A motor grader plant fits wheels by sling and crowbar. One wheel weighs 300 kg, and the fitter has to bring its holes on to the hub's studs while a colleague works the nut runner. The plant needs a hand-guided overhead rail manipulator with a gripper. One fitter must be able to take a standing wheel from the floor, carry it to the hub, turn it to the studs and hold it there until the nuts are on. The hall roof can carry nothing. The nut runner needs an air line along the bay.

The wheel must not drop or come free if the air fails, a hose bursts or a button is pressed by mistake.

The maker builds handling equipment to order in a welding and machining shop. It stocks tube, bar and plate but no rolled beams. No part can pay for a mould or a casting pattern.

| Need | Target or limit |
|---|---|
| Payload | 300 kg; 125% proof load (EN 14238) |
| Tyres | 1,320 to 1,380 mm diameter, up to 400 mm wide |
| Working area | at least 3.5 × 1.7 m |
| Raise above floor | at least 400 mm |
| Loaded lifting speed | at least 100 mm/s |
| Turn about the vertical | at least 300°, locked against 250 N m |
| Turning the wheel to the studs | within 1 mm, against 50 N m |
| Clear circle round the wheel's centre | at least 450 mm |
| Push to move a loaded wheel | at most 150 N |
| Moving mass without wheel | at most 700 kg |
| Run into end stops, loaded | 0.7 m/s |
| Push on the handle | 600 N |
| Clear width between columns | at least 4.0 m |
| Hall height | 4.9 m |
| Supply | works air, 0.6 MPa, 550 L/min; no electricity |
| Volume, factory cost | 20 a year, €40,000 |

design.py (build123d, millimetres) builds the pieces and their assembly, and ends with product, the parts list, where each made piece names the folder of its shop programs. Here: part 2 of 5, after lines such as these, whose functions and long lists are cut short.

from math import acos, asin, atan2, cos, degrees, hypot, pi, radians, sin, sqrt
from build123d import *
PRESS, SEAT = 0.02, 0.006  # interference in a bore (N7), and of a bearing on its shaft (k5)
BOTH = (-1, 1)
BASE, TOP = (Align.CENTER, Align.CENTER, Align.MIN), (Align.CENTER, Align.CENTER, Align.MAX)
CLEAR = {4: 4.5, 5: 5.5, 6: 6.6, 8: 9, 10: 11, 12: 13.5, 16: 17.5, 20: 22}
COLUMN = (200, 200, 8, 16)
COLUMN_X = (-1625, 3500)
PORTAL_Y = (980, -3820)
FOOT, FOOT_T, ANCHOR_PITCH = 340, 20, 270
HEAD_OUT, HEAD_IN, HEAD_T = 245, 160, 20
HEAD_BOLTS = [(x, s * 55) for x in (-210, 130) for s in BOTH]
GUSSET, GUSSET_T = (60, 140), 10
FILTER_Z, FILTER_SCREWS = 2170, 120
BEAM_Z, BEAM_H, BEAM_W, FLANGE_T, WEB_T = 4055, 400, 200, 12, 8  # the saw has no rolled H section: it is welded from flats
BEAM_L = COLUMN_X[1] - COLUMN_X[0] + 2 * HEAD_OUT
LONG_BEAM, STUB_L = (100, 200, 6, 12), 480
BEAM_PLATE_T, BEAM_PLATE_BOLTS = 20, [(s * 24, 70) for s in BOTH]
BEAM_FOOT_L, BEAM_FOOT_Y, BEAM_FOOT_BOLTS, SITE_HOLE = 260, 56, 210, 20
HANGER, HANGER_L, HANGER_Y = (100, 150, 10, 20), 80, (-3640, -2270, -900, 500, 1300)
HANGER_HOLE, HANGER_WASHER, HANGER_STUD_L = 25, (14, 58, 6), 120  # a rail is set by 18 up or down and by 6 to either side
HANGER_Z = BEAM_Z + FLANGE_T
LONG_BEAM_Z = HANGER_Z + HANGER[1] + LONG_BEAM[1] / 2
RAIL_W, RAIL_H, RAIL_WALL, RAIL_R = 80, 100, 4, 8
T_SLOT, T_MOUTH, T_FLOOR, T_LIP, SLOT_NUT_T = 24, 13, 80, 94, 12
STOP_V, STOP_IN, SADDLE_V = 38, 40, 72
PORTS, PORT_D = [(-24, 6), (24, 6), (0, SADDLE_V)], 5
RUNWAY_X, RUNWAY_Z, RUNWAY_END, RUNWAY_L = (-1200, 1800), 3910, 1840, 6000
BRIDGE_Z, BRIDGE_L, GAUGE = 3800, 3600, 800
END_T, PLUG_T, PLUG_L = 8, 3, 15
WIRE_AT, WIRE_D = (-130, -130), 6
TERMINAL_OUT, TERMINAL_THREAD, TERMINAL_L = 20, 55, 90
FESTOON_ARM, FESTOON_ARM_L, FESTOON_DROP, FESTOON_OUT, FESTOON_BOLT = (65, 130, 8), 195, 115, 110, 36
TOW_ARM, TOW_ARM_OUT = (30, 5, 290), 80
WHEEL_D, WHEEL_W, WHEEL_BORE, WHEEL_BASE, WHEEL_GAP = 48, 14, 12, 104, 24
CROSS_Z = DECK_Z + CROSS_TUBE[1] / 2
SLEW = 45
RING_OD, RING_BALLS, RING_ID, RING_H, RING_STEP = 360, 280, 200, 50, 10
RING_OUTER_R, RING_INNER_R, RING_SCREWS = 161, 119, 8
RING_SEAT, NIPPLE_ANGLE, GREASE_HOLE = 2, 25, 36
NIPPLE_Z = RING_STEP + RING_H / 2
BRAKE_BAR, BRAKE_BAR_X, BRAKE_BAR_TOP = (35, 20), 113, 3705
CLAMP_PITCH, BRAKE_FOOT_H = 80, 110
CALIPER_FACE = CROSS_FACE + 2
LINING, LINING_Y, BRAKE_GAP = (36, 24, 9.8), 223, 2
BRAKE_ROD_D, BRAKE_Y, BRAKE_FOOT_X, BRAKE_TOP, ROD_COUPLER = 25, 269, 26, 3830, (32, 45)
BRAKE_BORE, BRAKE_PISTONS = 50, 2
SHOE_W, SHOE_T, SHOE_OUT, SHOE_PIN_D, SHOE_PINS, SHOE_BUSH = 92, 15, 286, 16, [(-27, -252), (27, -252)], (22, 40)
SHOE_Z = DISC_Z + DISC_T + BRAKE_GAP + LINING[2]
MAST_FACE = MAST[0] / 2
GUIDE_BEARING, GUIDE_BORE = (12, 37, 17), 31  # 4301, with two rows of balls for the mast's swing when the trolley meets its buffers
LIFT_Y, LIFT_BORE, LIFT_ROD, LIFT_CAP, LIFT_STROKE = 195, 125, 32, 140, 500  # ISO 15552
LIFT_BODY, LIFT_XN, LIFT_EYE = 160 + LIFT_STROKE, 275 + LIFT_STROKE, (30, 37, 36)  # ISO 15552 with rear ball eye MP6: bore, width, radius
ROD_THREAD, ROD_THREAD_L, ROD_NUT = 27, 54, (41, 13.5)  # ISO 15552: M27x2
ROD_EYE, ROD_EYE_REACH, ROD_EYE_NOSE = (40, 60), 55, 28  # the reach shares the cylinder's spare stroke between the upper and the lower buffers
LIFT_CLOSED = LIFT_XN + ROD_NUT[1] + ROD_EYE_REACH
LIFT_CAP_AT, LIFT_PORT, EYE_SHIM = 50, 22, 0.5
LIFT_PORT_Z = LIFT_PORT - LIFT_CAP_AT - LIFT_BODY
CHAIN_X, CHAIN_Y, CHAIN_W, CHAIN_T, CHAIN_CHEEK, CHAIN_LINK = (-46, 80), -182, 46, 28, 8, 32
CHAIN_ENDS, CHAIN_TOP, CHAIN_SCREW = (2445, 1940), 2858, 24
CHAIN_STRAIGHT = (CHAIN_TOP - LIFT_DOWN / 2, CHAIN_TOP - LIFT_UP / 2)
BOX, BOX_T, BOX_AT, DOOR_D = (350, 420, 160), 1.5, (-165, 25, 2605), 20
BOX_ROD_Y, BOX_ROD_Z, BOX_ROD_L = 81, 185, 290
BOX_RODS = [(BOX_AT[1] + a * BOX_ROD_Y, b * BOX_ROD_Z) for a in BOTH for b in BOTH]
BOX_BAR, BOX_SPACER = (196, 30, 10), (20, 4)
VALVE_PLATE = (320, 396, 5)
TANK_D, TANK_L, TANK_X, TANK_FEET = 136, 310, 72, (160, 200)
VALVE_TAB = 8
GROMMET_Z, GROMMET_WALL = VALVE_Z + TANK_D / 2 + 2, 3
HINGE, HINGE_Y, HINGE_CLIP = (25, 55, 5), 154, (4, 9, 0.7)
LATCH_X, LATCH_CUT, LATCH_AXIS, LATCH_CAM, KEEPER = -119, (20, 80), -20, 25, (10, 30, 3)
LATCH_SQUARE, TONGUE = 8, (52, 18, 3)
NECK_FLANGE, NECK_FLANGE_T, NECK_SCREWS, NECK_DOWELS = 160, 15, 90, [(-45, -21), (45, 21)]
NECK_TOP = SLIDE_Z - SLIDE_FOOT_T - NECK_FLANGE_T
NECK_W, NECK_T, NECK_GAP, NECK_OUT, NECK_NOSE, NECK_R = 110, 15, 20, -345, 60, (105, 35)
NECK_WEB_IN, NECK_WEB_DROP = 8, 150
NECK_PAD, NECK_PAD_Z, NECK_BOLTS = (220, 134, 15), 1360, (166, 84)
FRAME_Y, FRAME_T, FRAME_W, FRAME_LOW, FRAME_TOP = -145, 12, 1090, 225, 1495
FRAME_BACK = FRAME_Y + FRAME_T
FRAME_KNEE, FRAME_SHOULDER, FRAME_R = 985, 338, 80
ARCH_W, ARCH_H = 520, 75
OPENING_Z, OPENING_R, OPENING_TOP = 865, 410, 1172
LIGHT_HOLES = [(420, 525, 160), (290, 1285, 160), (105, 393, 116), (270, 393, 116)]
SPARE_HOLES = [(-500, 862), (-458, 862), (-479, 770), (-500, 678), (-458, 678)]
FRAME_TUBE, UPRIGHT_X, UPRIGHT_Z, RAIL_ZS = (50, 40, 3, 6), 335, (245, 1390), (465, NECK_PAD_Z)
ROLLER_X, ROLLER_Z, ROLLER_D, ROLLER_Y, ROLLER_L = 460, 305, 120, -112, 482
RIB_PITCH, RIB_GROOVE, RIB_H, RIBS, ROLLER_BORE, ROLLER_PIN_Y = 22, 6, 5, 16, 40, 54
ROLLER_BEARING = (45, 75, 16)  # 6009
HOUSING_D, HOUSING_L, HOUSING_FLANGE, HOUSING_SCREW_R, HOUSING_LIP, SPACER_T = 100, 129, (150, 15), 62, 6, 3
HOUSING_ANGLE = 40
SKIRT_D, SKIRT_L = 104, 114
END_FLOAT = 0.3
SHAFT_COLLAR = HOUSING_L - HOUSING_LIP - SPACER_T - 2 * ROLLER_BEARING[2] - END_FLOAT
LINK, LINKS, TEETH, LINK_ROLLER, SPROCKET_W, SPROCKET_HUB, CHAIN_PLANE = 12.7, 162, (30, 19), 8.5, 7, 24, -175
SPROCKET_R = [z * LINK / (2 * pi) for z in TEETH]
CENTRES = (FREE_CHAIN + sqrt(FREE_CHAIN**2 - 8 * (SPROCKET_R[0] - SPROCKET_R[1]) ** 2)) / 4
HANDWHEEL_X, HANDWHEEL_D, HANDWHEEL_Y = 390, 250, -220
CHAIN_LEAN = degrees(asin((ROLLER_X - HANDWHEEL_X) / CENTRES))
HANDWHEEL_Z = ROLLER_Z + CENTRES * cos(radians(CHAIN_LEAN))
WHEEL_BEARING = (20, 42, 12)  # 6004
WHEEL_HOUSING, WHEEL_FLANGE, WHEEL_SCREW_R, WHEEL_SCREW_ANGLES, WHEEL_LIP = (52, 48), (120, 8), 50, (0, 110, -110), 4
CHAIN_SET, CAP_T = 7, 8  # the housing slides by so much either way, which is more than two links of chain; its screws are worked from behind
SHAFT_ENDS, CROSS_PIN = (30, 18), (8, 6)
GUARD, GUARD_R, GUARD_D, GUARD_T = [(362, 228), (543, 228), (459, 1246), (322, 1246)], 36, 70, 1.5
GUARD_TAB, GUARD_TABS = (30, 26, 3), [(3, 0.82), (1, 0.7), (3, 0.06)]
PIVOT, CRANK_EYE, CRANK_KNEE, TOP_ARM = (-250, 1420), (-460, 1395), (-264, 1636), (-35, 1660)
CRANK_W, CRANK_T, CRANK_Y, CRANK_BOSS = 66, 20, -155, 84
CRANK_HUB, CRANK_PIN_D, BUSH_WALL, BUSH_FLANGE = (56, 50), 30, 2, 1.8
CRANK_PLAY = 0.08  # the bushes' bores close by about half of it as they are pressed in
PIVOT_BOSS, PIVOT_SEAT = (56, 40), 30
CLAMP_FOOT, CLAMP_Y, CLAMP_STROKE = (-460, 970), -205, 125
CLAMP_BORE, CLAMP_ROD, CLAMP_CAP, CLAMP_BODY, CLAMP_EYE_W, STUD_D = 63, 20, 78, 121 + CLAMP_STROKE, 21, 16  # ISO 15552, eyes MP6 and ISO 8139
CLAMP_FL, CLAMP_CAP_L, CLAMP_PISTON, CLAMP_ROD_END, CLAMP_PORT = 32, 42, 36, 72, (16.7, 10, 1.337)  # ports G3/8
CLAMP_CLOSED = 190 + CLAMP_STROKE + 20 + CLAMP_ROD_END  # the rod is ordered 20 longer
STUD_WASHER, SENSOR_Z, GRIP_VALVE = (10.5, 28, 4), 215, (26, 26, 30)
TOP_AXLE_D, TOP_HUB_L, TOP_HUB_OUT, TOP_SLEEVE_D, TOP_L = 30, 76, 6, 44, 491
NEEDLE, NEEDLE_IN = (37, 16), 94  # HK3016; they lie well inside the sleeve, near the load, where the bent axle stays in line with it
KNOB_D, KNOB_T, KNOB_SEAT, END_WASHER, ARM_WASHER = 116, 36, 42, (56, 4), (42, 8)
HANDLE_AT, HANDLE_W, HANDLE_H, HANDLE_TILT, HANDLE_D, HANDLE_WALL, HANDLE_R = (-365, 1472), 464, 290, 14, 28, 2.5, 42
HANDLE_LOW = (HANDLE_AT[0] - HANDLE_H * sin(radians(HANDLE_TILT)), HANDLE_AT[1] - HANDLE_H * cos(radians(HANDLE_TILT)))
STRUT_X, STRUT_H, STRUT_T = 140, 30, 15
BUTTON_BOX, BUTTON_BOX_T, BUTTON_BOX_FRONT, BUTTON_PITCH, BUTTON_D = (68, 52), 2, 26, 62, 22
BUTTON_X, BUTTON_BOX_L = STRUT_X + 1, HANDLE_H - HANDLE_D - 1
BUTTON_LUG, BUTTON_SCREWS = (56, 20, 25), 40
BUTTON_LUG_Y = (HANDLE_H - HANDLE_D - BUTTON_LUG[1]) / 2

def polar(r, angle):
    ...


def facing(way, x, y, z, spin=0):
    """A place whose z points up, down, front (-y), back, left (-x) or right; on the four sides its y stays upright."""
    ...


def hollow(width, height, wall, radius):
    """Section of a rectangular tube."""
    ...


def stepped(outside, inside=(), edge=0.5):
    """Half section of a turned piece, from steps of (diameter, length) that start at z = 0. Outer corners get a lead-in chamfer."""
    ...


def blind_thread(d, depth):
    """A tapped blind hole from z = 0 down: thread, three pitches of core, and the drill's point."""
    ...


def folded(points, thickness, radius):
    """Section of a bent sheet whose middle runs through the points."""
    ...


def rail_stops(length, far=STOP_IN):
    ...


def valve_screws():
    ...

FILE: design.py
def make_valve_plate():
    with BuildPart() as plate:
        with BuildSketch():
            RectangleRounded(*VALVE_PLATE[:2], 6)
            with Locations(*BOX_RODS):
                Circle(CLEAR[10] / 2, mode=Mode.SUBTRACT)
            with Locations(*valve_screws()):
                Circle(5 / 2, mode=Mode.SUBTRACT)
        extrude(amount=VALVE_PLATE[2])
    return plate.part


def make_box_bar():
    with BuildPart() as bar:
        with BuildSketch():
            RectangleRounded(BOX_BAR[0], BOX_BAR[1] + 2, 4)
            with GridLocations(2 * BOX_ROD_Y, 0, 2, 1):
                Circle(CLEAR[10] / 2, mode=Mode.SUBTRACT)
        extrude(amount=BOX_BAR[2])
    return bar.part


def make_box_spacer():
    with BuildPart() as spacer:
        with BuildSketch():
            Circle(BOX_SPACER[0] / 2)
            Circle(BOX_SPACER[0] / 2 - BOX_SPACER[1], mode=Mode.SUBTRACT)
        extrude(amount=-BOX_AT[0] - MAST_FACE - BOX_BAR[2])
    return spacer.part


def make_latch_keeper():
    with BuildPart() as keeper:
        Box(*KEEPER, align=(Align.MIN, Align.CENTER, Align.MIN))
    return keeper.part


# Neck

def make_neck_flange():
    with BuildPart() as flange:
        with BuildSketch():
            RectangleRounded(NECK_FLANGE, NECK_FLANGE, 10)
            with GridLocations(NECK_SCREWS, NECK_SCREWS, 2, 2):
                Circle(CLEAR[12] / 2, mode=Mode.SUBTRACT)
            with Locations(*NECK_DOWELS):
                Circle(8 / 2, mode=Mode.SUBTRACT)
        extrude(amount=NECK_FLANGE_T)
    return flange.part


def make_neck_plate():
    """A C that leaves room for the top arm. Its origin is under the middle of the flange."""
    pad, inner = FRAME_Y - NECK_PAD[2], NECK_OUT + NECK_W
    low, high = (NECK_PAD_Z - NECK_TOP + s * NECK_W / 2 for s in BOTH)
    with BuildPart() as plate:
        with BuildSketch() as outline:
            Polygon((NECK_NOSE, 0), (NECK_OUT, 0), (NECK_OUT, low), (pad, low), (pad, high), (inner, high), (inner, -NECK_W),
                    (NECK_NOSE - 45, -NECK_W), (NECK_NOSE, 60 - NECK_W), align=None)
            for x, radius in zip((NECK_OUT, inner), NECK_R):
                fillet(outline.vertices().filter_by_position(Axis.X, x - 1, x + 1), radius)
        extrude(amount=NECK_T)
    return plate.part


def make_neck_web():
    """Joins the two plates along their top leg and round the knee, so that they twist as one. It is set in to leave room for the fillet welds."""
    outer, inner = NECK_OUT + NECK_WEB_IN, NECK_OUT + NECK_W - NECK_WEB_IN
    top, low = -NECK_WEB_IN, NECK_WEB_IN - NECK_W
    with BuildPart() as web:
        with BuildSketch() as outline:
            Polygon((0, top), (outer, top), (outer, -NECK_WEB_DROP), (inner, -NECK_WEB_DROP), (inner, low), (0, low), align=None)
            for corner, radius in (((outer, top), NECK_R[0] - NECK_WEB_IN), ((inner, low), NECK_R[1] + NECK_WEB_IN)):
                fillet(outline.vertices().sort_by_distance(corner)[0], radius)
        extrude(amount=NECK_GAP)
    return web.part


def make_neck_gusset():
    width = NECK_FLANGE / 2 - NECK_GAP / 2 - NECK_T - 2
    with BuildPart() as gusset:
        with BuildSketch():
            Polygon((0, 0), (0, 5 - NECK_W), (5, 5 - NECK_W), (width, -8), (width, 0), align=None)
        extrude(amount=GUSSET_T)
    return gusset.part


def make_neck_pad():
    with BuildPart() as pad:
        with BuildSketch():
            RectangleRounded(*NECK_PAD[:2], 12)
            with GridLocations(*NECK_BOLTS, 2, 2):
                Circle(CLEAR[16] / 2, mode=Mode.SUBTRACT)
        extrude(amount=NECK_PAD[2])
    return pad.part


# Gripper

def housing_screws(side):
    return [Vector(side * ROLLER_X, ROLLER_Z) + polar(HOUSING_SCREW_R, HOUSING_ANGLE + 120 * k) for k in range(3)]


def guard_tabs():
    """Where each tab meets the guard's side, and the angle in which it points away from it."""
    corners = [Vector(p) for p in GUARD]
    sides = [(corners[k], corners[(k + 1) % 4], share) for k, share in GUARD_TABS]
    return [(a + (b - a) * share, degrees(atan2(b.Y - a.Y, b.X - a.X)) - 90) for a, b, share in sides]


def guard_screws():
    return [at + polar(GUARD_TAB[0] / 2 + 2, angle) for at, angle in guard_tabs()]


def wheel_screws():
    return [polar(WHEEL_SCREW_R, a) for a in WHEEL_SCREW_ANGLES]


def make_frame_plate():
    """Drawn at its height above the floor, as the operator sees it."""
    half = [(FRAME_W / 2, FRAME_LOW), (FRAME_W / 2, FRAME_KNEE), (FRAME_SHOULDER, FRAME_TOP)]
    arch = (ARCH_W**2 / 4 + ARCH_H**2) / (2 * ARCH_H)
    with BuildPart() as plate:
        with BuildSketch() as outline:
            Polygon(*half, *[(-x, y) for x, y in half[::-1]], align=None)
            fillet(outline.vertices(), FRAME_R)
            with Locations((0, FRAME_LOW + ARCH_H - arch)):
                Circle(arch, mode=Mode.SUBTRACT)
            with BuildSketch(mode=Mode.SUBTRACT):
                with Locations((0, OPENING_Z)):
                    Circle(OPENING_R)
                with Locations((0, RAIL_ZS[0] + FRAME_TUBE[0] / 2)):
                    Rectangle(FRAME_W, OPENING_TOP - RAIL_ZS[0] - FRAME_TUBE[0] / 2, align=(Align.CENTER, Align.MIN), mode=Mode.INTERSECT)
            holes = [([(s * x, z) for s in BOTH], d) for x, z, d in LIGHT_HOLES]
            holes += [(SPARE_HOLES, 8), ([CLAMP_FOOT], 10), ([PIVOT], PIVOT_BOSS[0] + 0.4), ([(ROLLER_X, ROLLER_Z)], ROLLER_BORE + 6),
                      (guard_screws(), 6),
                      ([(a * NECK_BOLTS[0] / 2, NECK_PAD_Z + b * NECK_BOLTS[1] / 2) for a in BOTH for b in BOTH], CLEAR[16]),
                      ([(s * STRUT_X, z) for s in BOTH for _, z in (HANDLE_AT, HANDLE_LOW)], CLEAR[8])]
            for points, d in holes:
                with Locations(*points):
                    Circle(d / 2, mode=Mode.SUBTRACT)
            for points, width in (([(0, 0)], WHEEL_HOUSING[0] + 0.4), (wheel_screws(), CLEAR[8] + 0.5)):
                with Locations((HANDWHEEL_X, HANDWHEEL_Z)), Locations(*points):
                    SlotCenterToCenter(2 * CHAIN_SET, width, rotation=90, mode=Mode.SUBTRACT)
        extrude(amount=FRAME_T)
        with Locations(*[p + (0, 0, FRAME_T) for s in BOTH for p in housing_screws(s)]):
            CounterSinkHole(CLEAR[12] / 2, 27 / 2, counter_sink_angle=90)
    return plate.part


def make_frame_upright():
    with BuildPart() as tube:
        extrude(hollow(*FRAME_TUBE), UPRIGHT_Z[1] - UPRIGHT_Z[0])
    return tube.part


def make_frame_rail():
    with BuildPart() as tube:
        extrude(hollow(*FRAME_TUBE), UPRIGHT_X - FRAME_TUBE[0] / 2, both=True)
        with Locations(facing("left", -FRAME_TUBE[0] / 2, 0, 0)):
            Hole(2.25, depth=10)  # vent
    return tube.part


def make_roller_housing():
    with BuildPart() as housing:
        revolve(stepped([HOUSING_FLANGE, (HOUSING_D, HOUSING_L - HOUSING_FLANGE[1])], [(ROLLER_BEARING[1], HOUSING_L - HOUSING_LIP), (68, HOUSING_LIP)], edge=1), Axis.Z)
        with PolarLocations(HOUSING_SCREW_R, 3):
            Hole(12 / 2)
    return housing.part


def make_bearing_spacer():
    with BuildPart() as ring:
        with BuildSketch():
            Circle(ROLLER_BEARING[1] / 2 - 0.2)
            Circle(66 / 2, mode=Mode.SUBTRACT)
        extrude(amount=SPACER_T)
    return ring.part


def roller_shaft(front):
    """The front steps, both bearing seats with the collar between them, and the end that carries the roller."""
    bore, width = ROLLER_BEARING[0] + SEAT, ROLLER_BEARING[2]
    seat = FRAME_BACK + SPACER_T
    steps = front + [(bore, width), (52, SHAFT_COLLAR), (bore, ROLLER_Y + SKIRT_L - seat - width - SHAFT_COLLAR), (ROLLER_BORE - 0.05, ROLLER_L - SKIRT_L - 4)]
    with BuildPart() as shaft:
        revolve(stepped(steps, edge=1), Axis.Z)
        with Locations(facing("right", 0, 0, sum(length for _, length in front) + ROLLER_PIN_Y - seat)):
            Hole(10 / 2)
    return shaft.part


def make_idler_shaft():
    return roller_shaft([])


def sprocket_back():
    return CHAIN_PLANE + SPROCKET_W / 2


def drive_shaft_y():
    return FRAME_Y - GUARD_D - 8


def make_drive_shaft():
    with BuildPart() as shaft:
        add(roller_shaft([(SHAFT_ENDS[0] - 0.03, sprocket_back() - drive_shaft_y()), (ROLLER_BORE, FRAME_BACK + SPACER_T - sprocket_back())]))
        with Locations(facing("right", 0, 0, sprocket_back() - SPROCKET_HUB - drive_shaft_y())):
            Hole(CROSS_PIN[0] / 2)
    return shaft.part


def make_tyre_roller():
    with BuildPart() as roller:
        ribs = [(ROLLER_D - 2 * RIB_H, RIB_GROOVE), (ROLLER_D, RIB_PITCH - RIB_GROOVE)] * RIBS
        revolve(stepped([(ROLLER_D, ROLLER_L - RIBS * RIB_PITCH)] + ribs, [(SKIRT_D, SKIRT_L), (ROLLER_BORE, ROLLER_L - SKIRT_L)], edge=2), Axis.Z)
        with Locations(facing("right", 0, 0, ROLLER_PIN_Y - ROLLER_Y, spin=90)):
            Hole(10 / 2)
    return roller.part


def make_wheel_housing():
    length = WHEEL_FLANGE[1] + WHEEL_HOUSING[1]
    with BuildPart() as housing:
        revolve(stepped([WHEEL_FLANGE, WHEEL_HOUSING], [(WHEEL_BEARING[1], length - WHEEL_LIP), (37, WHEEL_LIP)]), Axis.Z)
        with Locations(*[(-x, y) for x, y in wheel_screws()]):
            Hole(CLEAR[8] / 2)
    return housing.part


def make_bearing_cap():
    with BuildPart() as cap:
        with BuildSketch():
            Circle(WHEEL_FLANGE[0] / 2)
            Circle(35 / 2, mode=Mode.SUBTRACT)
            with Locations(*wheel_screws()):
                Circle(8 / 2, mode=Mode.SUBTRACT)
        extrude(amount=CAP_T)
    return cap.part


def wheel_shaft_y():
    return HANDWHEEL_Y - 32


def make_wheel_shaft():
    bore, width = WHEEL_BEARING[0] + SEAT, WHEEL_BEARING[2]
    collar = WHEEL_FLANGE[1] + WHEEL_HOUSING[1] - WHEEL_LIP - 2 * width - END_FLOAT
    with BuildPart() as shaft:
        revolve(stepped([(SHAFT_ENDS[1] - 0.03, sprocket_back() - wheel_shaft_y()), (bore, FRAME_Y - WHEEL_FLANGE[1] + width - sprocket_back()), (25, collar), (bore, width)]), Axis.Z)
        with Locations(*[facing("right", 0, 0, y - wheel_shaft_y()) for y in (sprocket_back() - SPROCKET_HUB, HANDWHEEL_Y - 10)]):
            Hole(CROSS_PIN[1] / 2)
    return shaft.part


def guard_outline():
    with BuildSketch() as outline:
        Polygon(*GUARD, align=None)
        fillet(outline.vertices(), GUARD_R)
    return outline.sketch


def make_guard_face():
    with BuildPart() as face:
        with BuildSketch():
            add(guard_outline())
            with Locations((ROLLER_X, ROLLER_Z)):
                Circle(SHAFT_ENDS[0] / 2 + 3, mode=Mode.SUBTRACT)
            with Locations((HANDWHEEL_X, HANDWHEEL_Z)):
                SlotCenterToCenter(2 * CHAIN_SET, SHAFT_ENDS[1] + 6, rotation=90, mode=Mode.SUBTRACT)
        extrude(amount=GUARD_T)
    return face.part


def make_guard_skirt():
    with BuildPart() as skirt:
        with BuildSketch():
            add(guard_outline())
            offset(amount=-GUARD_T, mode=Mode.SUBTRACT)
        extrude(amount=GUARD_D - GUARD_T)
    return skirt.part


def make_guard_tab():
    with BuildPart() as tab:
        with BuildSketch() as outline:
            Rectangle(*GUARD_TAB[:2], align=(Align.MIN, Align.CENTER))
            fillet(outline.vertices().group_by(Axis.X)[-1], 8)
            with Locations((GUARD_TAB[0] / 2 + 2, 0)):
                Circle(CLEAR[6] / 2, mode=Mode.SUBTRACT)
        extrude(amount=GUARD_TAB[2])
    return tab.part


def make_bell_crank():
    """Its origin is the pivot."""
    eye, knee, arm = (Vector(p) - PIVOT for p in (CRANK_EYE, CRANK_KNEE, TOP_ARM))
    with BuildPart() as crank:
        with BuildSketch():
            with BuildLine():
                FilletPolyline((0, 0), knee, arm, radius=CRANK_W / 2 + 14)
            trace(line_width=CRANK_W)
            SlotCenterPoint(eye / 2, eye, CRANK_W)
            Circle(CRANK_BOSS / 2)
            with Locations(arm):
                Circle(CRANK_W / 2)
            for at, d in (((0, 0), CRANK_HUB[0] + 0.4), (eye, 10), (arm, TOP_SLEEVE_D + 0.4)):
                with Locations(at):
                    Circle(d / 2, mode=Mode.SUBTRACT)
        extrude(amount=CRANK_T)
    return crank.part


def make_crank_hub():
    with BuildPart() as hub:
        revolve(stepped([CRANK_HUB], [(CRANK_PIN_D + 2 * BUSH_WALL - 2 * PRESS, CRANK_HUB[1])]), Axis.Z)
    return hub.part


def make_pivot_boss():
    with BuildPart() as boss:
        revolve(stepped([PIVOT_BOSS], [(CRANK_PIN_D, PIVOT_SEAT), (CLEAR[12], PIVOT_BOSS[1] - PIVOT_SEAT)]), Axis.Z)
    return boss.part


def make_crank_pin():
    with BuildPart() as pin:
        revolve(stepped([(CRANK_PIN_D - CRANK_PLAY, PIVOT_SEAT + CRANK_HUB[1] + 4), (42, 12)], edge=1), Axis.Z)
        with Locations(facing("down", 0, 0, 0)):
            add(blind_thread(12, 24), mode=Mode.SUBTRACT)
    return pin.part


def eye_stud(collar):
    """A sleeve that its screw clamps, with a journal for a cylinder's eye."""
    journal = CLAMP_EYE_W + 0.3
    with BuildPart() as stud:
        revolve(stepped([(40, collar), (STUD_D - 0.06, journal)], [(10.5, collar + journal)]), Axis.Z)
    return stud.part


def make_foot_stud():
    return eye_stud(FRAME_Y - CLAMP_Y - CLAMP_EYE_W / 2 - 0.1)


def make_rod_stud():
    return eye_stud(CRANK_Y - CRANK_T - CLAMP_Y - CLAMP_EYE_W / 2 - 0.1)


def make_top_hub():
    """Welded through the crank's end; the top axle is pressed into it."""
    with BuildPart() as hub:
        revolve(stepped([(TOP_SLEEVE_D, TOP_HUB_L)], [(TOP_AXLE_D - 2 * PRESS, TOP_HUB_L)], edge=1), Axis.Z)
    return hub.part


def make_top_axle():
    """A length of bought shaft, hardened and ground to 30 h6, without a step; the needles run on it."""
    length = TOP_HUB_L + TOP_L + 1
    with BuildPart() as axle:
        revolve(stepped([(TOP_AXLE_D, length)], edge=1), Axis.Z)
        with Locations(facing("down", 0, 0, 0), facing("up", 0, 0, length)):
            add(blind_thread(12, 25), mode=Mode.SUBTRACT)
    return axle.part


def make_top_sleeve():
    end = [(NEEDLE[0] + 1.4, NEEDLE_IN), (NEEDLE[0] - PRESS, NEEDLE[1])]
    with BuildPart() as sleeve:
        revolve(stepped([(TOP_SLEEVE_D, TOP_L - KNOB_T), (KNOB_SEAT, KNOB_T)], end + [(34, TOP_L - 2 * (NEEDLE_IN + NEEDLE[1]))] + end[::-1]), Axis.Z)
    return sleeve.part


def make_top_knob():
    """Hooks behind the tyre's far wall. It lies between the sleeve's shoulder and the end washer."""
    with BuildPart() as knob:
        Cylinder(KNOB_D / 2, KNOB_T, align=BASE)
        fillet(knob.edges().filter_by(GeomType.CIRCLE), 14)
        Hole(KNOB_SEAT / 2 - 0.04)
    return knob.part


def axle_washer(d, thickness):
    with BuildPart() as washer:
        Cylinder(d / 2, thickness, align=BASE)
        Hole(CLEAR[12] / 2)
    return washer.part


def make_arm_washer():
    return axle_washer(*ARM_WASHER)


def make_end_washer():
    return axle_washer(*END_WASHER)


def make_handle_bow():
    """Half of the handle's loop."""
    with BuildPart() as bow:
        with BuildLine() as path:
            FilletPolyline((0, HANDLE_H / 2), (HANDLE_W / 2, HANDLE_H / 2), (HANDLE_W / 2, -HANDLE_H / 2), (0, -HANDLE_H / 2), radius=HANDLE_R)
        with BuildSketch(Plane((0, HANDLE_H / 2, 0), z_dir=(1, 0, 0))):
            Circle(HANDLE_D / 2)
            Circle(HANDLE_D / 2 - HANDLE_WALL, mode=Mode.SUBTRACT)
        sweep(path=path.line)
    return bow.part


def strut(reach):
    """A flat bar from the frame plate, notched for the handle's tube."""
    with BuildPart() as bar:
        with BuildSketch():
            Rectangle(reach - 5, STRUT_H, align=(Align.MIN, Align.CENTER))
            with Locations((reach, 0)):
                Circle(HANDLE_D / 2 + 0.1, mode=Mode.SUBTRACT)
        extrude(amount=STRUT_T)
        with Locations(facing("left", 0, 0, STRUT_T / 2)):
            add(blind_thread(8, 22), mode=Mode.SUBTRACT)
    return bar.part


def make_upper_strut():
    return strut(FRAME_Y - HANDLE_AT[0])


def make_lower_strut():
    return strut(FRAME_Y - HANDLE_LOW[0])


def make_button_box():
    """A channel between the handle's bars, screwed on at its four corners and open behind for the tubes."""
    side, front = (BUTTON_BOX[0] - BUTTON_BOX_T) / 2, BUTTON_BOX_FRONT - BUTTON_BOX_T / 2
    back = BUTTON_BOX_FRONT - BUTTON_BOX[1]
    with BuildPart() as box:
        extrude(Plane.XZ * folded([(-side, back), (-side, front), (side, front), (side, back)], BUTTON_BOX_T, BUTTON_BOX_T), BUTTON_BOX_L / 2, both=True)
        with GridLocations(0, BUTTON_PITCH, 1, 3):
            Hole(BUTTON_D / 2 + 0.2)
        with GridLocations(BUTTON_SCREWS, 2 * BUTTON_LUG_Y, 2, 2):
            Hole(CLEAR[4] / 2)
    return box.part


def make_button_lug():
    with BuildPart() as lug:
        Box(*BUTTON_LUG, align=TOP)
        with GridLocations(BUTTON_SCREWS, 0, 2, 1):
            add(blind_thread(4, 9), mode=Mode.SUBTRACT)
    return lug.part


# Standard parts and bought units

HEADS = {"ISO4762": {5: (8.5, 5), 6: (10, 6), 8: (13, 8), 10: (16, 10), 12: (18, 12), 16: (24, 16), 20: (30, 20)},
         "ISO4017": {12: (18, 7.5), 16: (24, 10), 20: (30, 12.5)}, "ISO7380": {4: (7.6, 2.2), 6: (10.5, 3.3)}}
KEYS = {4: 2.5, 5: 4, 6: 5, 8: 6, 10: 8, 12: 10, 16: 14, 20: 17}
NUTS = {8: (13, 6.8, 2.4), 10: (16, 8.4, 3), 12: (18, 10.8, 3.6), 16: (24, 14.8, 4.8), 20: (30, 18, 6)}
WASHERS = {8: (8.4, 16, 1.6), 12: (13, 24, 2.5), 16: (17, 30, 3)}
BEARINGS = {"4301": (*GUIDE_BEARING, 24), "6004": (*WHEEL_BEARING, 27), "6009": (*ROLLER_BEARING, 55)}
BALL_ROWS = {"4301": [(-4, 2.5), (4, 2.5)], "6009": [(0, 4)]}  # place from the middle, and the balls' radius


def make_screw(standard, d, length):
    with BuildPart() as screw:
        if standard == "ISO10642":
            Cone(d / 2, 1.12 * d, 0.62 * d, align=TOP)
            high = 0
        else:
            across, high = HEADS[standard][d]
            with BuildSketch():
                RegularPolygon(across / 2, 6, major_radius=False) if standard == "ISO4017" else Circle(across / 2)
            extrude(amount=high, taper=35 * (standard == "ISO7380"))
        Cylinder(d / 2, length, align=TOP)
        if standard != "ISO4017":
            with BuildSketch(Plane.XY.offset(high)):
                RegularPolygon(KEYS[d] / 2 * (1 if standard == "ISO4762" else 0.8), 6, major_radius=False)
            extrude(amount=-0.55 * (high or 0.7 * d), mode=Mode.SUBTRACT)
    return screw.part


def make_nut(d, locking=False):
    across, high, collar = NUTS[d]
    with BuildPart() as nut:
        with BuildSketch():
            RegularPolygon(across / 2, 6, major_radius=False)
        extrude(amount=high)
        if locking:
            Cylinder(0.45 * across, high + collar, align=BASE)
        Hole(d / 2)
    return nut.part


def make_ring(bore, outside, length):
    """A washer, shim, bush, bearing ring, pin or sleeve."""
    with BuildPart() as ring:
        Cylinder(outside / 2, length, align=BASE)
        if bore:
            Hole(bore / 2)
    return ring.part


def make_bearing_ring(number, outer):
    bore, outside, width, parting = BEARINGS[number]
    with BuildPart() as ring:
        add(make_ring(parting + 0.2, outside, width) if outer else make_ring(bore, parting, width))
        for row, ball in BALL_ROWS.get(number, []):
            with Locations((0, 0, width / 2 + row)):
                Torus(parting / 2, ball + 0.05, mode=Mode.SUBTRACT) if outer else Torus(parting / 2, ball)  # a row of balls
    return ring.part


def make_threaded_rod(d, length):
    with BuildPart() as rod:
        Cylinder(d / 2, length, align=TOP)
    return rod.part


def make_set_screw(d, length):
    with BuildPart() as screw:
        Cylinder(d / 2, length, align=TOP)
        chamfer(screw.edges().sort_by(Axis.Z)[0], 0.12 * d)
        with BuildSketch():
            RegularPolygon(d / 4, 6, major_radius=False)
        extrude(amount=-0.6 * d, mode=Mode.SUBTRACT)
    return screw.part


def make_anchor():
    """The part of a floor anchor that stands above the concrete, with its nut."""
    with BuildPart() as anchor:
        Cylinder(20 / 2, FOOT_T + 26, align=BASE)
        with BuildSketch(Plane.XY.offset(FOOT_T)):
            RegularPolygon(15, 6, major_radius=False)
        extrude(amount=18)
    return anchor.part


def make_slot_nut():
    with BuildPart() as nut:
        Box(T_SLOT - 2, SLOT_NUT_T, 36, align=(Align.CENTER, Align.MAX, Align.CENTER))
        with Locations(facing("back", 0, 0, 0)):
            Hole(12 / 2)
    return nut.part


def make_wire_terminal():
    """A threaded stud that is swaged on the wire; z = 0 is the outer face of the plate that holds it."""
    with BuildPart() as terminal:
        revolve(Pos(0, 0, TERMINAL_OUT - TERMINAL_L) * stepped([(11, TERMINAL_L - TERMINAL_THREAD), (8, TERMINAL_THREAD)]), Axis.Z)
    return terminal.part


def make_plug(width, height, wall, radius):
    """Shuts the end of a tube of that section."""
    grip = wall - 0.03
    with BuildPart() as plug:
        with BuildSketch():
            RectangleRounded(width, height, radius)
        extrude(amount=PLUG_T)
        with BuildSketch():
            RectangleRounded(width - 2 * grip, height - 2 * grip, radius - grip)
            RectangleRounded(width - 2 * wall - 4, height - 2 * wall - 4, radius - wall, mode=Mode.SUBTRACT)
        extrude(amount=-PLUG_L)
    return plug.part


def make_wheel():
    """The outer ring of a ball bearing, in its polyamide tyre."""
    with BuildPart() as wheel:
        with Locations((0, 0, 0.5)):
            Cylinder(WHEEL_D / 2, WHEEL_W - 1, align=BASE)
        chamfer(wheel.edges().filter_by(GeomType.CIRCLE), 1)
        Hole(20.1 / 2)
        with Locations((0, 0, WHEEL_W / 2)):
            Cylinder(26.1 / 2, 6.1, mode=Mode.SUBTRACT)
    return wheel.part


def make_wheel_race():
    with BuildPart() as race:
        Cylinder(20 / 2, WHEEL_W, align=BASE)
        with Locations((0, 0, WHEEL_W / 2)):
            Cylinder(26 / 2, 6)  # the row of balls
        Hole(WHEEL_BORE / 2)
    return race.part


def make_clip(groove, outside, thickness):
    with BuildPart() as clip:
        with BuildSketch():
            Circle(outside / 2)
            Circle(groove / 2, mode=Mode.SUBTRACT)
            Rectangle(outside, 0.83 * groove, align=(Align.MIN, Align.CENTER), mode=Mode.SUBTRACT)
        extrude(amount=thickness)
    return clip.part


def studded(d, high, stud, stud_length, edge):
    """A buffer, or a track roller, on its threaded stud. The roller's ring and stud are one solid."""
    with BuildPart() as piece:
        Cylinder(d / 2, high, align=BASE)
        chamfer(piece.edges().sort_by(Axis.Z)[-1], edge)
        Cylinder(stud / 2, stud_length, align=TOP)
    return piece.part


def make_filter_regulator():
    """Shut-off valve, filter bowl, regulator knob and gauge on a wall bracket; z points away from the column."""
    with BuildPart() as unit:
        Box(FILTER_SCREWS + 20, 30, 3, align=BASE)
        Box(50, 50, 65, align=BASE)
        Cylinder(20, 80, align=BASE)
        with Locations(facing("back", 0, 0, 38)):
            Cylinder(19, 75, align=BASE)
            Cylinder(22, 130, align=TOP)
            Cylinder(5, 148, align=TOP)
        with Locations(facing("right", 0, 0, 38)):
            Cylinder(11, 100)
        with GridLocations(FILTER_SCREWS, 0, 2, 1):
            Cylinder(CLEAR[6] / 2, 10, mode=Mode.SUBTRACT)
    return unit.part


def make_slew_ring_outer():
    with BuildPart() as ring:
        with Locations((0, 0, RING_STEP)):
            Cylinder(RING_OD / 2, RING_H, align=BASE)
            Hole(RING_BALLS / 2 + 0.5)
        with Locations((0, 0, (RING_H + RING_STEP) / 2)):
            Torus(RING_BALLS / 2, 10.05, mode=Mode.SUBTRACT)
        with PolarLocations(RING_OUTER_R, RING_SCREWS, 180 / RING_SCREWS):
            Hole(12 / 2)
        with Locations(Rot(0, 0, NIPPLE_ANGLE) * facing("right", RING_OD / 2 - 1, 0, NIPPLE_Z)):
            Cylinder(4, 15, align=BASE)  # grease nipple
    return ring.part


def make_slew_ring_inner():
    with BuildPart() as ring:
        Cylinder(RING_BALLS / 2 - 0.5, RING_H, align=BASE)
        with Locations((0, 0, (RING_H + RING_STEP) / 2)):
            Torus(RING_BALLS / 2, 10)  # the row of balls
        Hole(RING_ID / 2)
        with PolarLocations(RING_INNER_R, RING_SCREWS, 180 / RING_SCREWS):
            Hole(CLEAR[12] / 2)
    return ring.part


def make_lining():
    with BuildPart() as lining:
        Box(*LINING, align=BASE)
    return lining.part

def make_brake_cylinder():
    """Foot-mounted and spring-returned. Its origin is on its axis, level with the cross tube. Its two pistons are drawn as one."""
    top, foot = BRAKE_TOP - CROSS_Z, BRAKE_Y - CALIPER_FACE
    with BuildPart() as cylinder:
        with Locations((0, foot - BRAKE_BAR[1] / 2, 0)):
            Box(2 * BRAKE_FOOT_X + 30, BRAKE_BAR[1], BRAKE_FOOT_H)
        with Locations((0, 0, -BRAKE_FOOT_H / 2)):
            revolve(Pos(0, 0, -BRAKE_FOOT_H / 2) * stepped([(35, BRAKE_FOOT_H), (54, top - BRAKE_FOOT_H / 2 - 24), (62, 24)], edge=2), Axis.Z)
        with Locations((0, 0, top - 24)):
            Cylinder(BRAKE_BORE / 2, 40, align=TOP, mode=Mode.SUBTRACT)
            Cylinder(BRAKE_ROD_D / 2 + 0.04, 2 * top, align=TOP, mode=Mode.SUBTRACT)
        with Locations(facing("back", 0, 0, top - 12)):
            Cylinder(5, 42, align=BASE)
            Cylinder(1.5, 42, align=BASE, mode=Mode.SUBTRACT)
        with Locations(*[facing("front", a * BRAKE_FOOT_X, 0, b * CLAMP_PITCH / 2) for a in BOTH for b in BOTH]):
            Hole(CLEAR[10] / 2)
    return cylinder.part


def make_brake_rod():
    """It ends in a self-aligning coupler, which is drawn as one with it."""
    with BuildPart() as rod:
        revolve(Pos(0, 0, 1 - SHOE_T) * stepped([(16, SHOE_T - 1), ROD_COUPLER, (BRAKE_ROD_D, BRAKE_TOP - 54 - SHOE_Z - SHOE_T - ROD_COUPLER[1]), (BRAKE_BORE - 0.1, 30)]), Axis.Z)
    return rod.part


def barrel(tube, cap, low, high, cap_length, tie, pitch):
    """Two square end caps, a tube and four tie rods, between two heights."""
    with BuildPart() as body:
        with BuildSketch(Plane.XY.offset(low), Plane.XY.offset(high - cap_length)):
            RectangleRounded(cap, cap, cap / 10)
        extrude(amount=cap_length)
        with Locations((0, 0, low)):
            Cylinder(tube / 2, high - low, align=BASE)
            with GridLocations(pitch, pitch, 2, 2):
                Cylinder(tie / 2, high - low, align=BASE)
    return body.part


def eye(plane, radius, width, bore, reach):
    """A cylinder's eye on a tongue that runs so far along the plane's y."""
    with BuildPart() as tongue:
        with BuildSketch(plane):
            Circle(radius)
            with Locations((0, reach / 2)):
                Rectangle(1.5 * radius, abs(reach))
            Circle(bore / 2, mode=Mode.SUBTRACT)
        extrude(amount=width / 2, both=True)
    return tongue.part


def make_lift_barrel():
    """Hangs from its rear eye, which is the origin."""
    low = -LIFT_CAP_AT - LIFT_BODY
    with BuildPart() as cylinder:
        add(barrel(LIFT_BORE + 9, LIFT_CAP, low, -LIFT_CAP_AT, 45, 12, 110))
        with BuildSketch(Plane.XY.offset(-LIFT_CAP_AT)):
            RectangleRounded(LIFT_CAP - 2, LIFT_CAP - 2, 8)  # the eye's flange
        extrude(amount=15)
        add(eye(Plane.YZ, LIFT_EYE[2], LIFT_EYE[1], LIFT_EYE[0], -LIFT_CAP_AT - 1))
        with Locations((0, 0, low)):
            Cylinder(60 / 2, 45, align=TOP)
        with Locations(facing("left", -LIFT_CAP / 2, 0, -LIFT_CAP_AT - LIFT_PORT)):
            Cylinder(11, 22, align=BASE)  # silencer
        with Locations((0, 0, -LIFT_CAP_AT - 40)):
            Cylinder(LIFT_BORE / 2, LIFT_BODY - 80, align=TOP, mode=Mode.SUBTRACT)
            Cylinder(LIFT_ROD / 2 + 0.04, 2 * LIFT_BODY, align=TOP, mode=Mode.SUBTRACT)
        with Locations(facing("left", -LIFT_CAP / 2, 0, LIFT_PORT_Z)):
            Cylinder(21 / 2, 16, align=TOP, mode=Mode.SUBTRACT)  # G1/2
            Cylinder(5, LIFT_CAP / 2, align=TOP, mode=Mode.SUBTRACT)
    return cylinder.part


def make_lift_rod():
    """With its piston and the lock nut on its thread. Its origin is the pin of the rod eye."""
    piston, shoulder = LIFT_BODY - 80 - LIFT_STROKE, ROD_EYE_REACH + ROD_NUT[1]
    steps = [(ROD_THREAD, ROD_THREAD_L), (LIFT_ROD, LIFT_CLOSED - LIFT_CAP_AT - 40 - piston - shoulder), (LIFT_BORE - 0.1, piston)]
    with BuildPart() as rod:
        revolve(Pos(0, 0, shoulder - ROD_THREAD_L) * stepped(steps, edge=1), Axis.Z)
        with BuildSketch(Plane.XY.offset(ROD_EYE_REACH)):
            RegularPolygon(ROD_NUT[0] / 2, 6, major_radius=False)
        extrude(amount=ROD_NUT[1])
    return rod.part


def make_lock_valve():
    with BuildPart() as valve:
        Box(36, 40, 36, align=BASE)
        Cylinder(21 / 2, 14, align=TOP)
        with Locations(facing("front", 0, 0, 20)):
            Cylinder(10, 36, align=BASE)
        Cylinder(6, 44, align=BASE)  # pilot port
        with Locations(facing("right", 0, 0, 20)):
            Cylinder(6, 26, align=BASE)  # gauge port, on the cylinder's side
    return valve.part


def make_clamp_barrel():
    """Stands on its rear eye, which is the origin. The rod side's port has its flow control and check valve, and a sensor sits where the stroke ends."""
    low, high = CLAMP_FL, CLAMP_FL + CLAMP_BODY
    with BuildPart() as cylinder:
        add(barrel(CLAMP_BORE + 6, CLAMP_CAP, low, high, CLAMP_CAP_L, 8, 56.5))
        add(eye(Plane.XZ, 21, CLAMP_EYE_W, STUD_D, low + 1))
        with Locations((0, 0, high)):
            Cone(24, 17, 36, align=BASE)
        with Locations(facing("right", CLAMP_CAP / 2, 0, high - 20)):
            Cylinder(10, GRIP_VALVE[2], align=BASE)
        with Locations(facing("right", CLAMP_CAP / 2, 0, low + 20)):
            Cylinder(CLAMP_PORT[0] / 2, CLAMP_PORT[1] + 2, align=TOP, mode=Mode.SUBTRACT)
        with Locations(facing("right", CLAMP_BORE / 2, 0, SENSOR_Z)):
            Box(18, 30, 20, align=BASE)
        with Locations((0, 0, low + CLAMP_CAP_L)):
            Cylinder(CLAMP_BORE / 2, CLAMP_STROKE + CLAMP_PISTON, align=BASE, mode=Mode.SUBTRACT)
            Cylinder(CLAMP_ROD / 2 + 0.04, 2 * CLAMP_BODY, align=BASE, mode=Mode.SUBTRACT)
    return cylinder.part


def make_grip_valve():
    """Sits in the clamp cylinder's closing port. Its two pilot fittings point up."""
    with BuildPart() as valve:
        Box(*GRIP_VALVE, align=BASE)
        Cylinder(CLAMP_PORT[0] / 2, CLAMP_PORT[1], align=TOP)
        with Locations(*[facing("back", 0, 0, z) for z in (12, 24)]):
            Cylinder(4.5, GRIP_VALVE[1] / 2 + 6, align=BASE)
    return valve.part


def make_clamp_rod():
    length = CLAMP_CLOSED - CLAMP_FL - CLAMP_CAP_L
    steps = [(CLAMP_BORE - 0.1, CLAMP_PISTON), (CLAMP_ROD, length - CLAMP_PISTON - CLAMP_ROD_END), (27, CLAMP_ROD_END - 36)]
    with BuildPart() as rod:
        add(eye(Plane.XZ, 21, CLAMP_EYE_W, STUD_D, -40))
        revolve(Pos(0, 0, -length) * stepped(steps, edge=1), Axis.Z)
    return rod.part


def make_flanged_bush():
    with BuildPart() as bush:
        revolve(stepped([(44, BUSH_FLANGE), (CRANK_PIN_D + 2 * BUSH_WALL, 18)], [(CRANK_PIN_D, 18 + BUSH_FLANGE)], edge=0.3), Axis.Z)
    return bush.part


def make_chain_run(k):
    """The links at one end of the hose chain that always stay straight, with their connector."""
    length = CHAIN_STRAIGHT[k] - CHAIN_ENDS[k]
    links = range(2 * CHAIN_LINK, round(length), CHAIN_LINK)
    with BuildPart() as chain:
        Box(CHAIN_T, CHAIN_W, length, align=BASE)
        Box(CHAIN_T - 6, CHAIN_W - 2 * CHAIN_CHEEK, length, align=BASE, mode=Mode.SUBTRACT)
        with Locations(*[(0, 0, z) for z in links]):
            Box(CHAIN_T, CHAIN_W - 2 * CHAIN_CHEEK, CHAIN_LINK / 2, align=TOP, mode=Mode.SUBTRACT)
            with GridLocations(0, CHAIN_W, 1, 2):
                Box(CHAIN_T, 4, 3, align=TOP, mode=Mode.SUBTRACT)
        with Locations(*[facing("right", 0, s * (CHAIN_W - CHAIN_CHEEK) / 2, CHAIN_SCREW) for s in BOTH]):
            Hole(5 / 2)
    return chain.part


def make_reservoir():
    """With two feet, a non-return valve at its inlet, and an outlet."""
    with BuildPart() as tank:
        with Locations(facing("back", 0, 0, TANK_D / 2 + 2)):
            Cylinder(TANK_D / 2, TANK_L)
        fillet(tank.edges().filter_by(GeomType.CIRCLE), 45)
        with Locations(facing("back", 0, 0, TANK_D / 2 + 2)):
            Cylinder(11, TANK_L + 24)
        with GridLocations(0, TANK_FEET[1], 1, 2):
            Box(TANK_FEET[0] + 16, 20, 3, align=BASE)
        with Locations(facing("back", 0, 0, TANK_D / 2 + 2)):
            Cylinder(TANK_D / 2 - 2.5, TANK_L - 80, mode=Mode.SUBTRACT)
            Cylinder(4.5, 2 * TANK_L, mode=Mode.SUBTRACT)
        with GridLocations(*TANK_FEET, 2, 2):
            Cylinder(CLEAR[5] / 2, 10, mode=Mode.SUBTRACT)
    return tank.part


def make_valve(size, knob=0):
    """A valve on its foot, with a push-in fitting at each end of its top."""
    with BuildPart() as valve:
        Box(*size, align=BASE)
        Box(20, size[1] + 4 * VALVE_TAB, 3, align=BASE)
        with GridLocations(0, size[1] + 2 * VALVE_TAB, 1, 2):
            Hole(CLEAR[5] / 2)
        with Locations((0, 0, size[2])):
            if knob:
                Cylinder(11, knob, align=BASE)
            with GridLocations(0, size[1] - 14, 1, 2):
                Cylinder(6, 8, align=BASE)
    return valve.part


def make_grommet(bore):
    hole = bore + 2 * GROMMET_WALL
    with BuildPart() as grommet:
        revolve(Pos(0, 0, -3) * stepped([(hole + 5, 3), (hole, BOX_T), (hole + 1.6, 3)], [(bore + 0.2, 6 + BOX_T)]), Axis.Z)
    return grommet.part


def make_hinge_leaf(on_door):
    """A weld-on hinge about y: the box's leaf has the lower knuckle and the pin, whose clip keeps the door from lifting off."""
    length, width, t = HINGE
    pin = revolve(stepped([(5, width / 2 + 0.3), (HINGE_CLIP[0], HINGE_CLIP[2] + 0.05), (5, 2)], edge=0.1), Axis.Z)
    with BuildPart() as leaf:
        with Locations((-t / 2, 0, (t + 0.2) * (1 if on_door else -1))):
            Box(t, width, DOOR_D - t - 3.2 if on_door else length, align=BASE if on_door else TOP)
        y = width / 4 * (1 if on_door else -1)
        with Locations(facing("back", 0, y, 0)):
            Cylinder(t, width / 2)
        with Locations((-t / 2, y, 0)):
            Box(t, width / 2, t + 1, align=BASE if on_door else TOP)
        with Locations(facing("back", 0, 0, 0)):
            if on_door:
                Cylinder(2.6, width / 2, align=BASE, mode=Mode.SUBTRACT)
            else:
                add(pin)
    return leaf.part


def make_latch_housing():
    with BuildPart() as housing:
        with BuildSketch():
            RectangleRounded(LATCH_CUT[0] + 6, LATCH_CUT[1] + 12, 5)
        extrude(amount=5)
        Box(LATCH_CUT[0] - 0.3, LATCH_CUT[1] - 0.3, 12, align=TOP)
        with BuildSketch(Plane.XZ):
            Polygon(*[(s * (LATCH_CUT[0] / 2 + out), z) for s, out, z in ((1, 0.5, -1.6), (-1, 0.5, -1.6), (-1, -0.5, -7), (1, -0.5, -7))], align=None)
        extrude(amount=10, both=True)
        with Locations((0, LATCH_AXIS)):
            Hole(12.1 / 2)
    return housing.part


def make_latch_handle():
    with BuildPart() as handle:
        with BuildSketch(Plane.XY.offset(5.1)):
            SlotCenterPoint((0, 21), (0, 0), 16)
        extrude(amount=7)
        with Locations((0, 0, 6)):
            Cylinder(12 / 2, LATCH_CAM + 6, align=TOP)
        with Locations((0, 0, -12.1)):
            Cylinder(16 / 2, 4, align=TOP)
        with Locations(facing("down", 0, 0, -LATCH_CAM)):
            Box(LATCH_SQUARE, LATCH_SQUARE, TONGUE[2], align=BASE)
            Hole(6 / 2, depth=13)
    return handle.part


def make_latch_tongue():
    length, width, t = TONGUE
    with BuildPart() as tongue:
        with BuildSketch():
            with Locations(((width / 2 - length) / 2, 0)):
                RectangleRounded(length + width / 2, width, 3)
            Rectangle(LATCH_SQUARE + 0.1, LATCH_SQUARE + 0.1, mode=Mode.SUBTRACT)
        extrude(amount=t)
    return tongue.part


def chain_rollers():
    """Each roller's place, from the lower sprocket's middle, with the upper sprocket on +y."""
    (low, high), points = SPROCKET_R, []
    lean = asin((low - high) / CENTRES)
    run, wrap = CENTRES * cos(lean), high * (pi - 2 * lean)
    for k in range(LINKS):
        s = k * LINK
        if s < run:
            points.append(Vector(low * cos(lean) - s * sin(lean), low * sin(lean) + s * cos(lean)))
        elif s < run + wrap:
            points.append(Vector(polar(high, degrees(lean + (s - run) / high))) + (0, CENTRES))
        elif s < 2 * run + wrap:
            back = 2 * run + wrap - s
            points.append(Vector(back * sin(lean) - low * cos(lean), low * sin(lean) + back * cos(lean)))
        else:
            points.append(Vector(polar(low, degrees(pi - lean + (s - 2 * run - wrap) / low))))
    return points


def make_roller_chain():
    """Rollers between two rows of side plates; the plates are drawn as one band."""
    lean = degrees(asin((SPROCKET_R[0] - SPROCKET_R[1]) / CENTRES))
    with BuildPart() as chain:
        with BuildSketch(Plane.XY.offset(4), Plane.XY.offset(-7)):
            with BuildLine():
                upper = CenterArc((0, CENTRES), SPROCKET_R[1], lean, 180 - 2 * lean)
                lower = CenterArc((0, 0), SPROCKET_R[0], 180 - lean, 180 + 2 * lean)
                Line(upper @ 1, lower @ 0)
                Line(lower @ 1, upper @ 0)
            trace(line_width=11.8)
        extrude(amount=3)
        with Locations(*chain_rollers()):
            Cylinder(LINK_ROLLER / 2, 9)
    return chain.part


def make_sprocket(k):
    radius, centre = SPROCKET_R[k], Vector(0, k * CENTRES)
    seated = min((p - centre for p in chain_rollers()), key=lambda p: (p - Vector(0, radius * (2 * k - 1))).length)
    with BuildPart() as sprocket:
        with BuildSketch():
            Circle(radius + 4)
            with PolarLocations(radius, TEETH[k], degrees(atan2(seated.Y, seated.X)) + CHAIN_LEAN):
                Circle(LINK_ROLLER / 2 + 0.1, mode=Mode.SUBTRACT)
                Polygon((-1, -4.2), (6, -7.4), (6, 7.4), (-1, 4.2), align=None, mode=Mode.SUBTRACT)
        extrude(amount=SPROCKET_W)
        Cylinder(SHAFT_ENDS[k] / 2 + 11, SPROCKET_HUB + 12, align=BASE)
        Hole(SHAFT_ENDS[k] / 2)
        with Locations(facing("right", 0, 0, SPROCKET_HUB)):
            Hole(CROSS_PIN[k] / 2)
    return sprocket.part


def make_handwheel():
    rim, hub = HANDWHEEL_D / 2 - 10, 32
    with BuildPart() as wheel:
        with Locations((0, 0, hub - 4)):
            Torus(rim, 10)
        with BuildSketch(Plane.XY.offset(hub - 8)):
            with PolarLocations(rim / 2, 3, 30):
                Rectangle(rim, 14)
        extrude(amount=7)
        Cylinder(20, hub, align=BASE)
        with Locations((*polar(rim - 21, 150), hub - 8)):
            Cylinder(10, 12, align=BASE)
            with Locations((0, 0, 12)):
                Cone(7, 11, 72, align=BASE)
        Hole(SHAFT_ENDS[1] / 2)
        with Locations(facing("right", 0, 0, 10)):
            Hole(CROSS_PIN[1] / 2, depth=25)
    return wheel.part


def make_button():
    with BuildPart() as button:
        revolve(Pos(0, 0, -42) * stepped([(20, 30), (BUTTON_D, 12), (29, 6), (21, 4)], edge=1), Axis.Z)
    return button.part


def make_button_nut():
    with BuildPart() as nut:
        with BuildSketch():
            RegularPolygon(27 / 2, 6, major_radius=False)
            Circle(BUTTON_D / 2, mode=Mode.SUBTRACT)
        extrude(amount=5)
    return nut.part


# Layout: where each copy stands, what moves with it, how it is joined, and when it goes in.

AT, BODIES, JOINS, JOINTS, STOPS, COUPLES, FOLLOWERS, DRIVES = {}, {"portal": []}, [], [], [], [], [], []
TURNED = Rot(0, 0, SLEW)
X, Y, Z = Vector(1, 0, 0), Vector(0, 1, 0), Vector(0, 0, 1)


def along(place, way):
    """A direction of that place, in the product's frame."""
    return (Location((0, 0, 0), place.orientation) * Pos(way)).position


def point(place, *at):
    return [round(v, 3) for v in (place * Pos(*at)).position]


def put(piece, body, places, base=Location()):
    """Adds copies of a piece to a body, and gives their names."""
    first = len(AT.setdefault(piece, []))
    AT[piece] += [base * place for place in places]
    names = [f"{piece}-{k + 1}" for k in range(first, len(AT[piece]))]
    BODIES.setdefault(body, []).extend(names)
    return names


def place_of(name):
    piece, _, number = name.rpartition("-")
    return AT[piece][int(number) - 1]


def join(how, these, those):
    JOINS.extend([a, b, how] for a in these for b in those)


def move(names, way, travel):
    return [{"put": names, "from": [round(v, 6) for v in way], "travel": travel}]


def come(names, travel, way=Z):
    """Steps that bring each copy in from a direction of its own: a screw from the side of its head."""
    steps = {}
    for name in names:
        steps.setdefault(tuple(round(v, 6) + 0 for v in along(place_of(name), way)), []).append(name)
    return [step for direction, batch in steps.items() for step in move(batch, direction, travel)]


def bring(names, *moves):
    """A step of several straight moves, counted from the place outward."""
    return [{"put": names, "path": [[round(v, 4) for v in m] for m in moves]}]


def start(names):
    return [{"put": names}]


def group(name, steps, way, travel):
    return [{"group": name, "steps": steps}] + move([f"@{name}"], way, travel)


def joint(name, kind, on, place, way=Z, **more):
    JOINTS.append({"name": name, "type": kind, "on": on, "moves": name, "at": point(place, 0, 0, 0), "axis": list(along(place, way)), **more})


def stops(name, limits, pairs):
    STOPS.extend({"joint": name, "at": at, "between": pair} for at, pair in zip(limits, pairs))


def bearing(number, inner_body, outer_body, place):
    return put(f"Bearing {number} inner ring", inner_body, [place]) + put(f"Bearing {number} outer ring", outer_body, [place])


def plug(piece, body, tubes, *ends):
    """Presses a plug into each of those ends of each tube; an end is its z along the tube."""
    plugs = []
    for tube in tubes:
        plugs += put(piece, body, [facing("up" if z > 0 else "down", 0, 0, z) for z in ends], place_of(tube))
        join("press", [tube], plugs[-len(ends):])
    return come(plugs, 2 * PLUG_L)


def lay_column(x, y, turn):
    base, top = Pos(x, y, 0) * Rot(0, 0, turn), BEAM_Z - HEAD_T
    foot = put("Foot plate", "portal", [base])
    column = put("Column", "portal", [Pos(0, 0, FOOT_T)], base)
    head = put("Head plate", "portal", [Pos(0, 0, top)], base)
    side, t = COLUMN[0] / 2, GUSSET_T / 2
    gussets = put("Column gusset", "portal", [facing("front", side, t, FOOT_T), facing("back", -side, -t, FOOT_T), facing("front", -side, t, top, 180)], base)
    anchors = put("Floor anchor", "portal", GridLocations(ANCHOR_PITCH, ANCHOR_PITCH, 2, 2).locations, base)
    join("weld", column, foot + head + gussets)
    join("weld", foot, gussets[:2])
    join("weld", head, gussets[2:])
    return group(column[0], start(foot) + move(column, Z, 50) + move(head, Z, 50) + come(gussets, 120, X), Z, 100) + move(anchors, Z, 70)


def lay_cross_beam(y, way):
    base = Pos(sum(COLUMN_X) / 2, y, BEAM_Z)
    lower = put("Lower flange", "portal", [base])
    web = put("Beam web", "portal", [Pos(0, 0, FLANGE_T)], base)
    ends = put("Beam end", "portal", [facing(side, s * (BEAM_L / 2 - WEB_T), 0, BEAM_H / 2) for s, side in zip(BOTH, ("left", "right"))], base)
    upper = put("Upper flange", "portal", [Pos(0, 0, BEAM_H - FLANGE_T)], base)
    bolts = put("Beam bolt", "portal", [Pos(s * (HEAD_OUT - BEAM_L / 2 + x), y, FLANGE_T) for s in BOTH for x, y in HEAD_BOLTS], base)
    join("weld", web, lower + upper + ends)
    join("weld", ends, lower + upper)
    return group(web[0], start(lower) + move(web, Z, 50) + come(ends, 50) + move(upper, Z, 50), way, 300) + bring(bolts[::2], Z * 60, -Y * 120) + bring(bolts[1::2], Z * 60, Y * 120)


def lay_wire_ends(body, faces, thickness):
    """At each of those outer faces, a wire's terminal between two nuts that tension it."""
    steps = []
    for face in faces:
        terminal = put("Wire terminal", body, [face])
        inner, outer = (put("Wire nut", body, [face * place]) for place in (facing("down", 0, 0, -thickness), Location()))
        steps += group(terminal[0], start(terminal) + come(inner, 40, -Z), along(face, -Z), 50) + come(outer, 30)
    return steps


def lay_rail_ends(body, base, length, plate, far=STOP_IN, arms=False):
    """A stop bolt ahead of each end plate. Gives their sleeves and the steps."""
    ends, steps, wire = rail_stops(length, far), [], []
    seats = [(STOP_V, z) for z in ends] + [(SADDLE_V, z) for z in ends] * arms
    if arms:
        places = [Pos(point(base, 0, 0, z)[0] - FESTOON_BOLT, (GAUGE + RAIL_W) / 2, BRIDGE_Z + STOP_V - FESTOON_DROP - 20) for z in ends]
        brackets = put("Festoon arm", body, places)
        tow = put("Tow arm", body, [places[0] * facing("right", FESTOON_ARM[2], TOW_ARM_OUT, TOW_ARM[1] / 2)])
        join("weld", brackets[:1], tow)
        steps = group("towing arm", start(brackets[:1]) + come(tow, 40), Y, 60) + move(brackets[1:], Y, 60)
        wire = lay_wire_ends(body, [places[0] * facing("left", 0, FESTOON_OUT, 20), places[1] * facing("right", FESTOON_ARM[2], FESTOON_OUT, 20)], FESTOON_ARM[2])
    if plate == "Wire plate":
        wire = lay_wire_ends(body, [base * facing(way, *WIRE_AT, s * (length / 2 + END_T)) for s, way in zip(BOTH, ("down", "up"))], END_T)
    sleeves = put("Stop sleeve", body, [facing("left", 0, STOP_V, z) for z in ends], base)
    steps += move(sleeves[:1], along(base, -Z), far + STOP_IN) + move(sleeves[1:], along(base, Z), 2 * STOP_IN)
    bolts = put("Saddle bolt" if arms else "Stop bolt", body, [facing("left", -RAIL_W / 2, v, z) for v, z in seats], base)
    nuts = put("Lock nut M12", body, [facing("right", RAIL_W / 2 + arms * FESTOON_ARM[2], v, z) for v, z in seats], base)
    plates = put(plate, body, [Pos(0, 0, -length / 2 - END_T), Pos(0, 0, length / 2)], base)
    screws = put("End screw", body, [facing(way, u, v, s * (length / 2 + END_T)) for s, way in zip(BOTH, ("down", "up")) for u, v in PORTS], base)
    return sleeves, steps + come(bolts, 120) + come(nuts, 40) + come(plates[:1], 40, -Z) + come(plates[1:], 40) + come(screws, 40) + wire


def lay_beam_bolts(face, reach, feet):
    """Two screws from that face into a long beam's end plate, and two bolts up through the lower flange into each of those feet."""
    washer = Pos(0, 0, WASHERS[16][2])
    seats = [face * Pos(p) for p in BEAM_PLATE_BOLTS]
    steps = come(put("Hanging washer", "portal", seats), reach) + come(put("Runway bolt", "portal", [seat * washer for seat in seats]), reach)
    for s in BOTH:
        seats = [Pos(at.X + s * BEAM_FOOT_BOLTS / 2, at.Y, HANGER_Z + HANGER[2]) for at in (place_of(foot).position for foot in feet)]
        steps += come(put("Runway bolt", "portal", [seat * facing("down", 0, 0, -HANGER[2] - FLANGE_T) for seat in seats]), 70)
        steps += bring(put("Hanging washer", "portal", seats), Z * 40, X * s * 60) + bring(put("Lock nut M16", "portal", [seat * washer for seat in seats]), Z * 40, X * s * 60)
    return steps


def lay_runway(x, piece, end, length, plate, far=STOP_IN):
    """A long beam and its stub, which are bolted to the cross beams, and the rail under their hangers.
    At each hanger a stud draws the rail tight against a block; the hanger's wide hole lets it be set to span."""
    top, floor, t = RUNWAY_Z + RAIL_H, HANGER_Z, BEAM_PLATE_T
    sides = (("front", PORTAL_Y[0], -1), ("back", PORTAL_Y[1], 1), ("back", PORTAL_Y[0], 1))
    webs = [facing(way, x, y + s * WEB_T / 2, LONG_BEAM_Z) for way, y, s in sides]
    plates = put("Beam plate", "portal", webs[:2]) + put("Stub plate", "portal", webs[2:])
    feet = put("Beam foot", "portal", [facing("right", x, y + s * BEAM_FOOT_Y, floor + HANGER[1] / 2) for _, y, s in sides])
    beam = put("Long beam", "portal", [Pos(0, 0, t)], webs[0])
    stub = put("Beam stub", "portal", [Pos(0, 0, t)], webs[2])
    hangers = put("Hanger", "portal", [facing("right", x - HANGER_L / 2, y, floor + HANGER[1] / 2) for y in HANGER_Y])
    join("weld", beam, hangers[:-1] + feet[:2] + plates[:2])
    join("weld", stub, hangers[-1:] + feet[2:] + plates[2:])
    raising = group(beam[0], start(beam) + come(plates[:2], 40, -Z) + move(hangers[:-1] + feet[:2], -Z, 50), -Y, 200)
    raising += group(stub[0], start(stub) + come(plates[2:], 40, -Z) + move(hangers[-1:] + feet[2:], -Z, 50), Y, 200)
    raising += lay_beam_bolts(webs[2] * Pos(0, 0, t), STUB_L + 70, feet[::2])
    hanging = lay_beam_bolts(webs[0] * Pos(0, 0, PORTAL_Y[0] - PORTAL_Y[1]), 160, feet[1:2])

    base = facing("front", x, end - length / 2, RUNWAY_Z)
    track = put(piece, "portal", [base])
    nuts = put("Slot nut", "portal", [facing("front", x, y, RUNWAY_Z + T_LIP) for y in HANGER_Y])
    on_studs = lambda name, z: move(put(name, "portal", [Pos(x, y, z) for y in HANGER_Y]), Z, 50 if z > floor else HANGER_STUD_L)
    over = floor + HANGER[2]
    bench = start(track) + [s for nut in nuts for s in move([nut], Y, length)] + on_studs("Hanger stud", RUNWAY_Z + T_LIP - SLOT_NUT_T + HANGER_STUD_L)
    bench += on_studs("Hanger block", top)
    hanging += group(track[0], bench, -Z, 200) + on_studs("Hanger washer", over) + on_studs("Hanger nut", over + HANGER_WASHER[2])
    sleeves, closing = lay_rail_ends("portal", base, length, plate, far)
    closing += plug("Stub plug", "portal", stub, STUB_L)
    return dict(sleeves=sleeves, raising=raising, hanging=hanging, closing=closing)
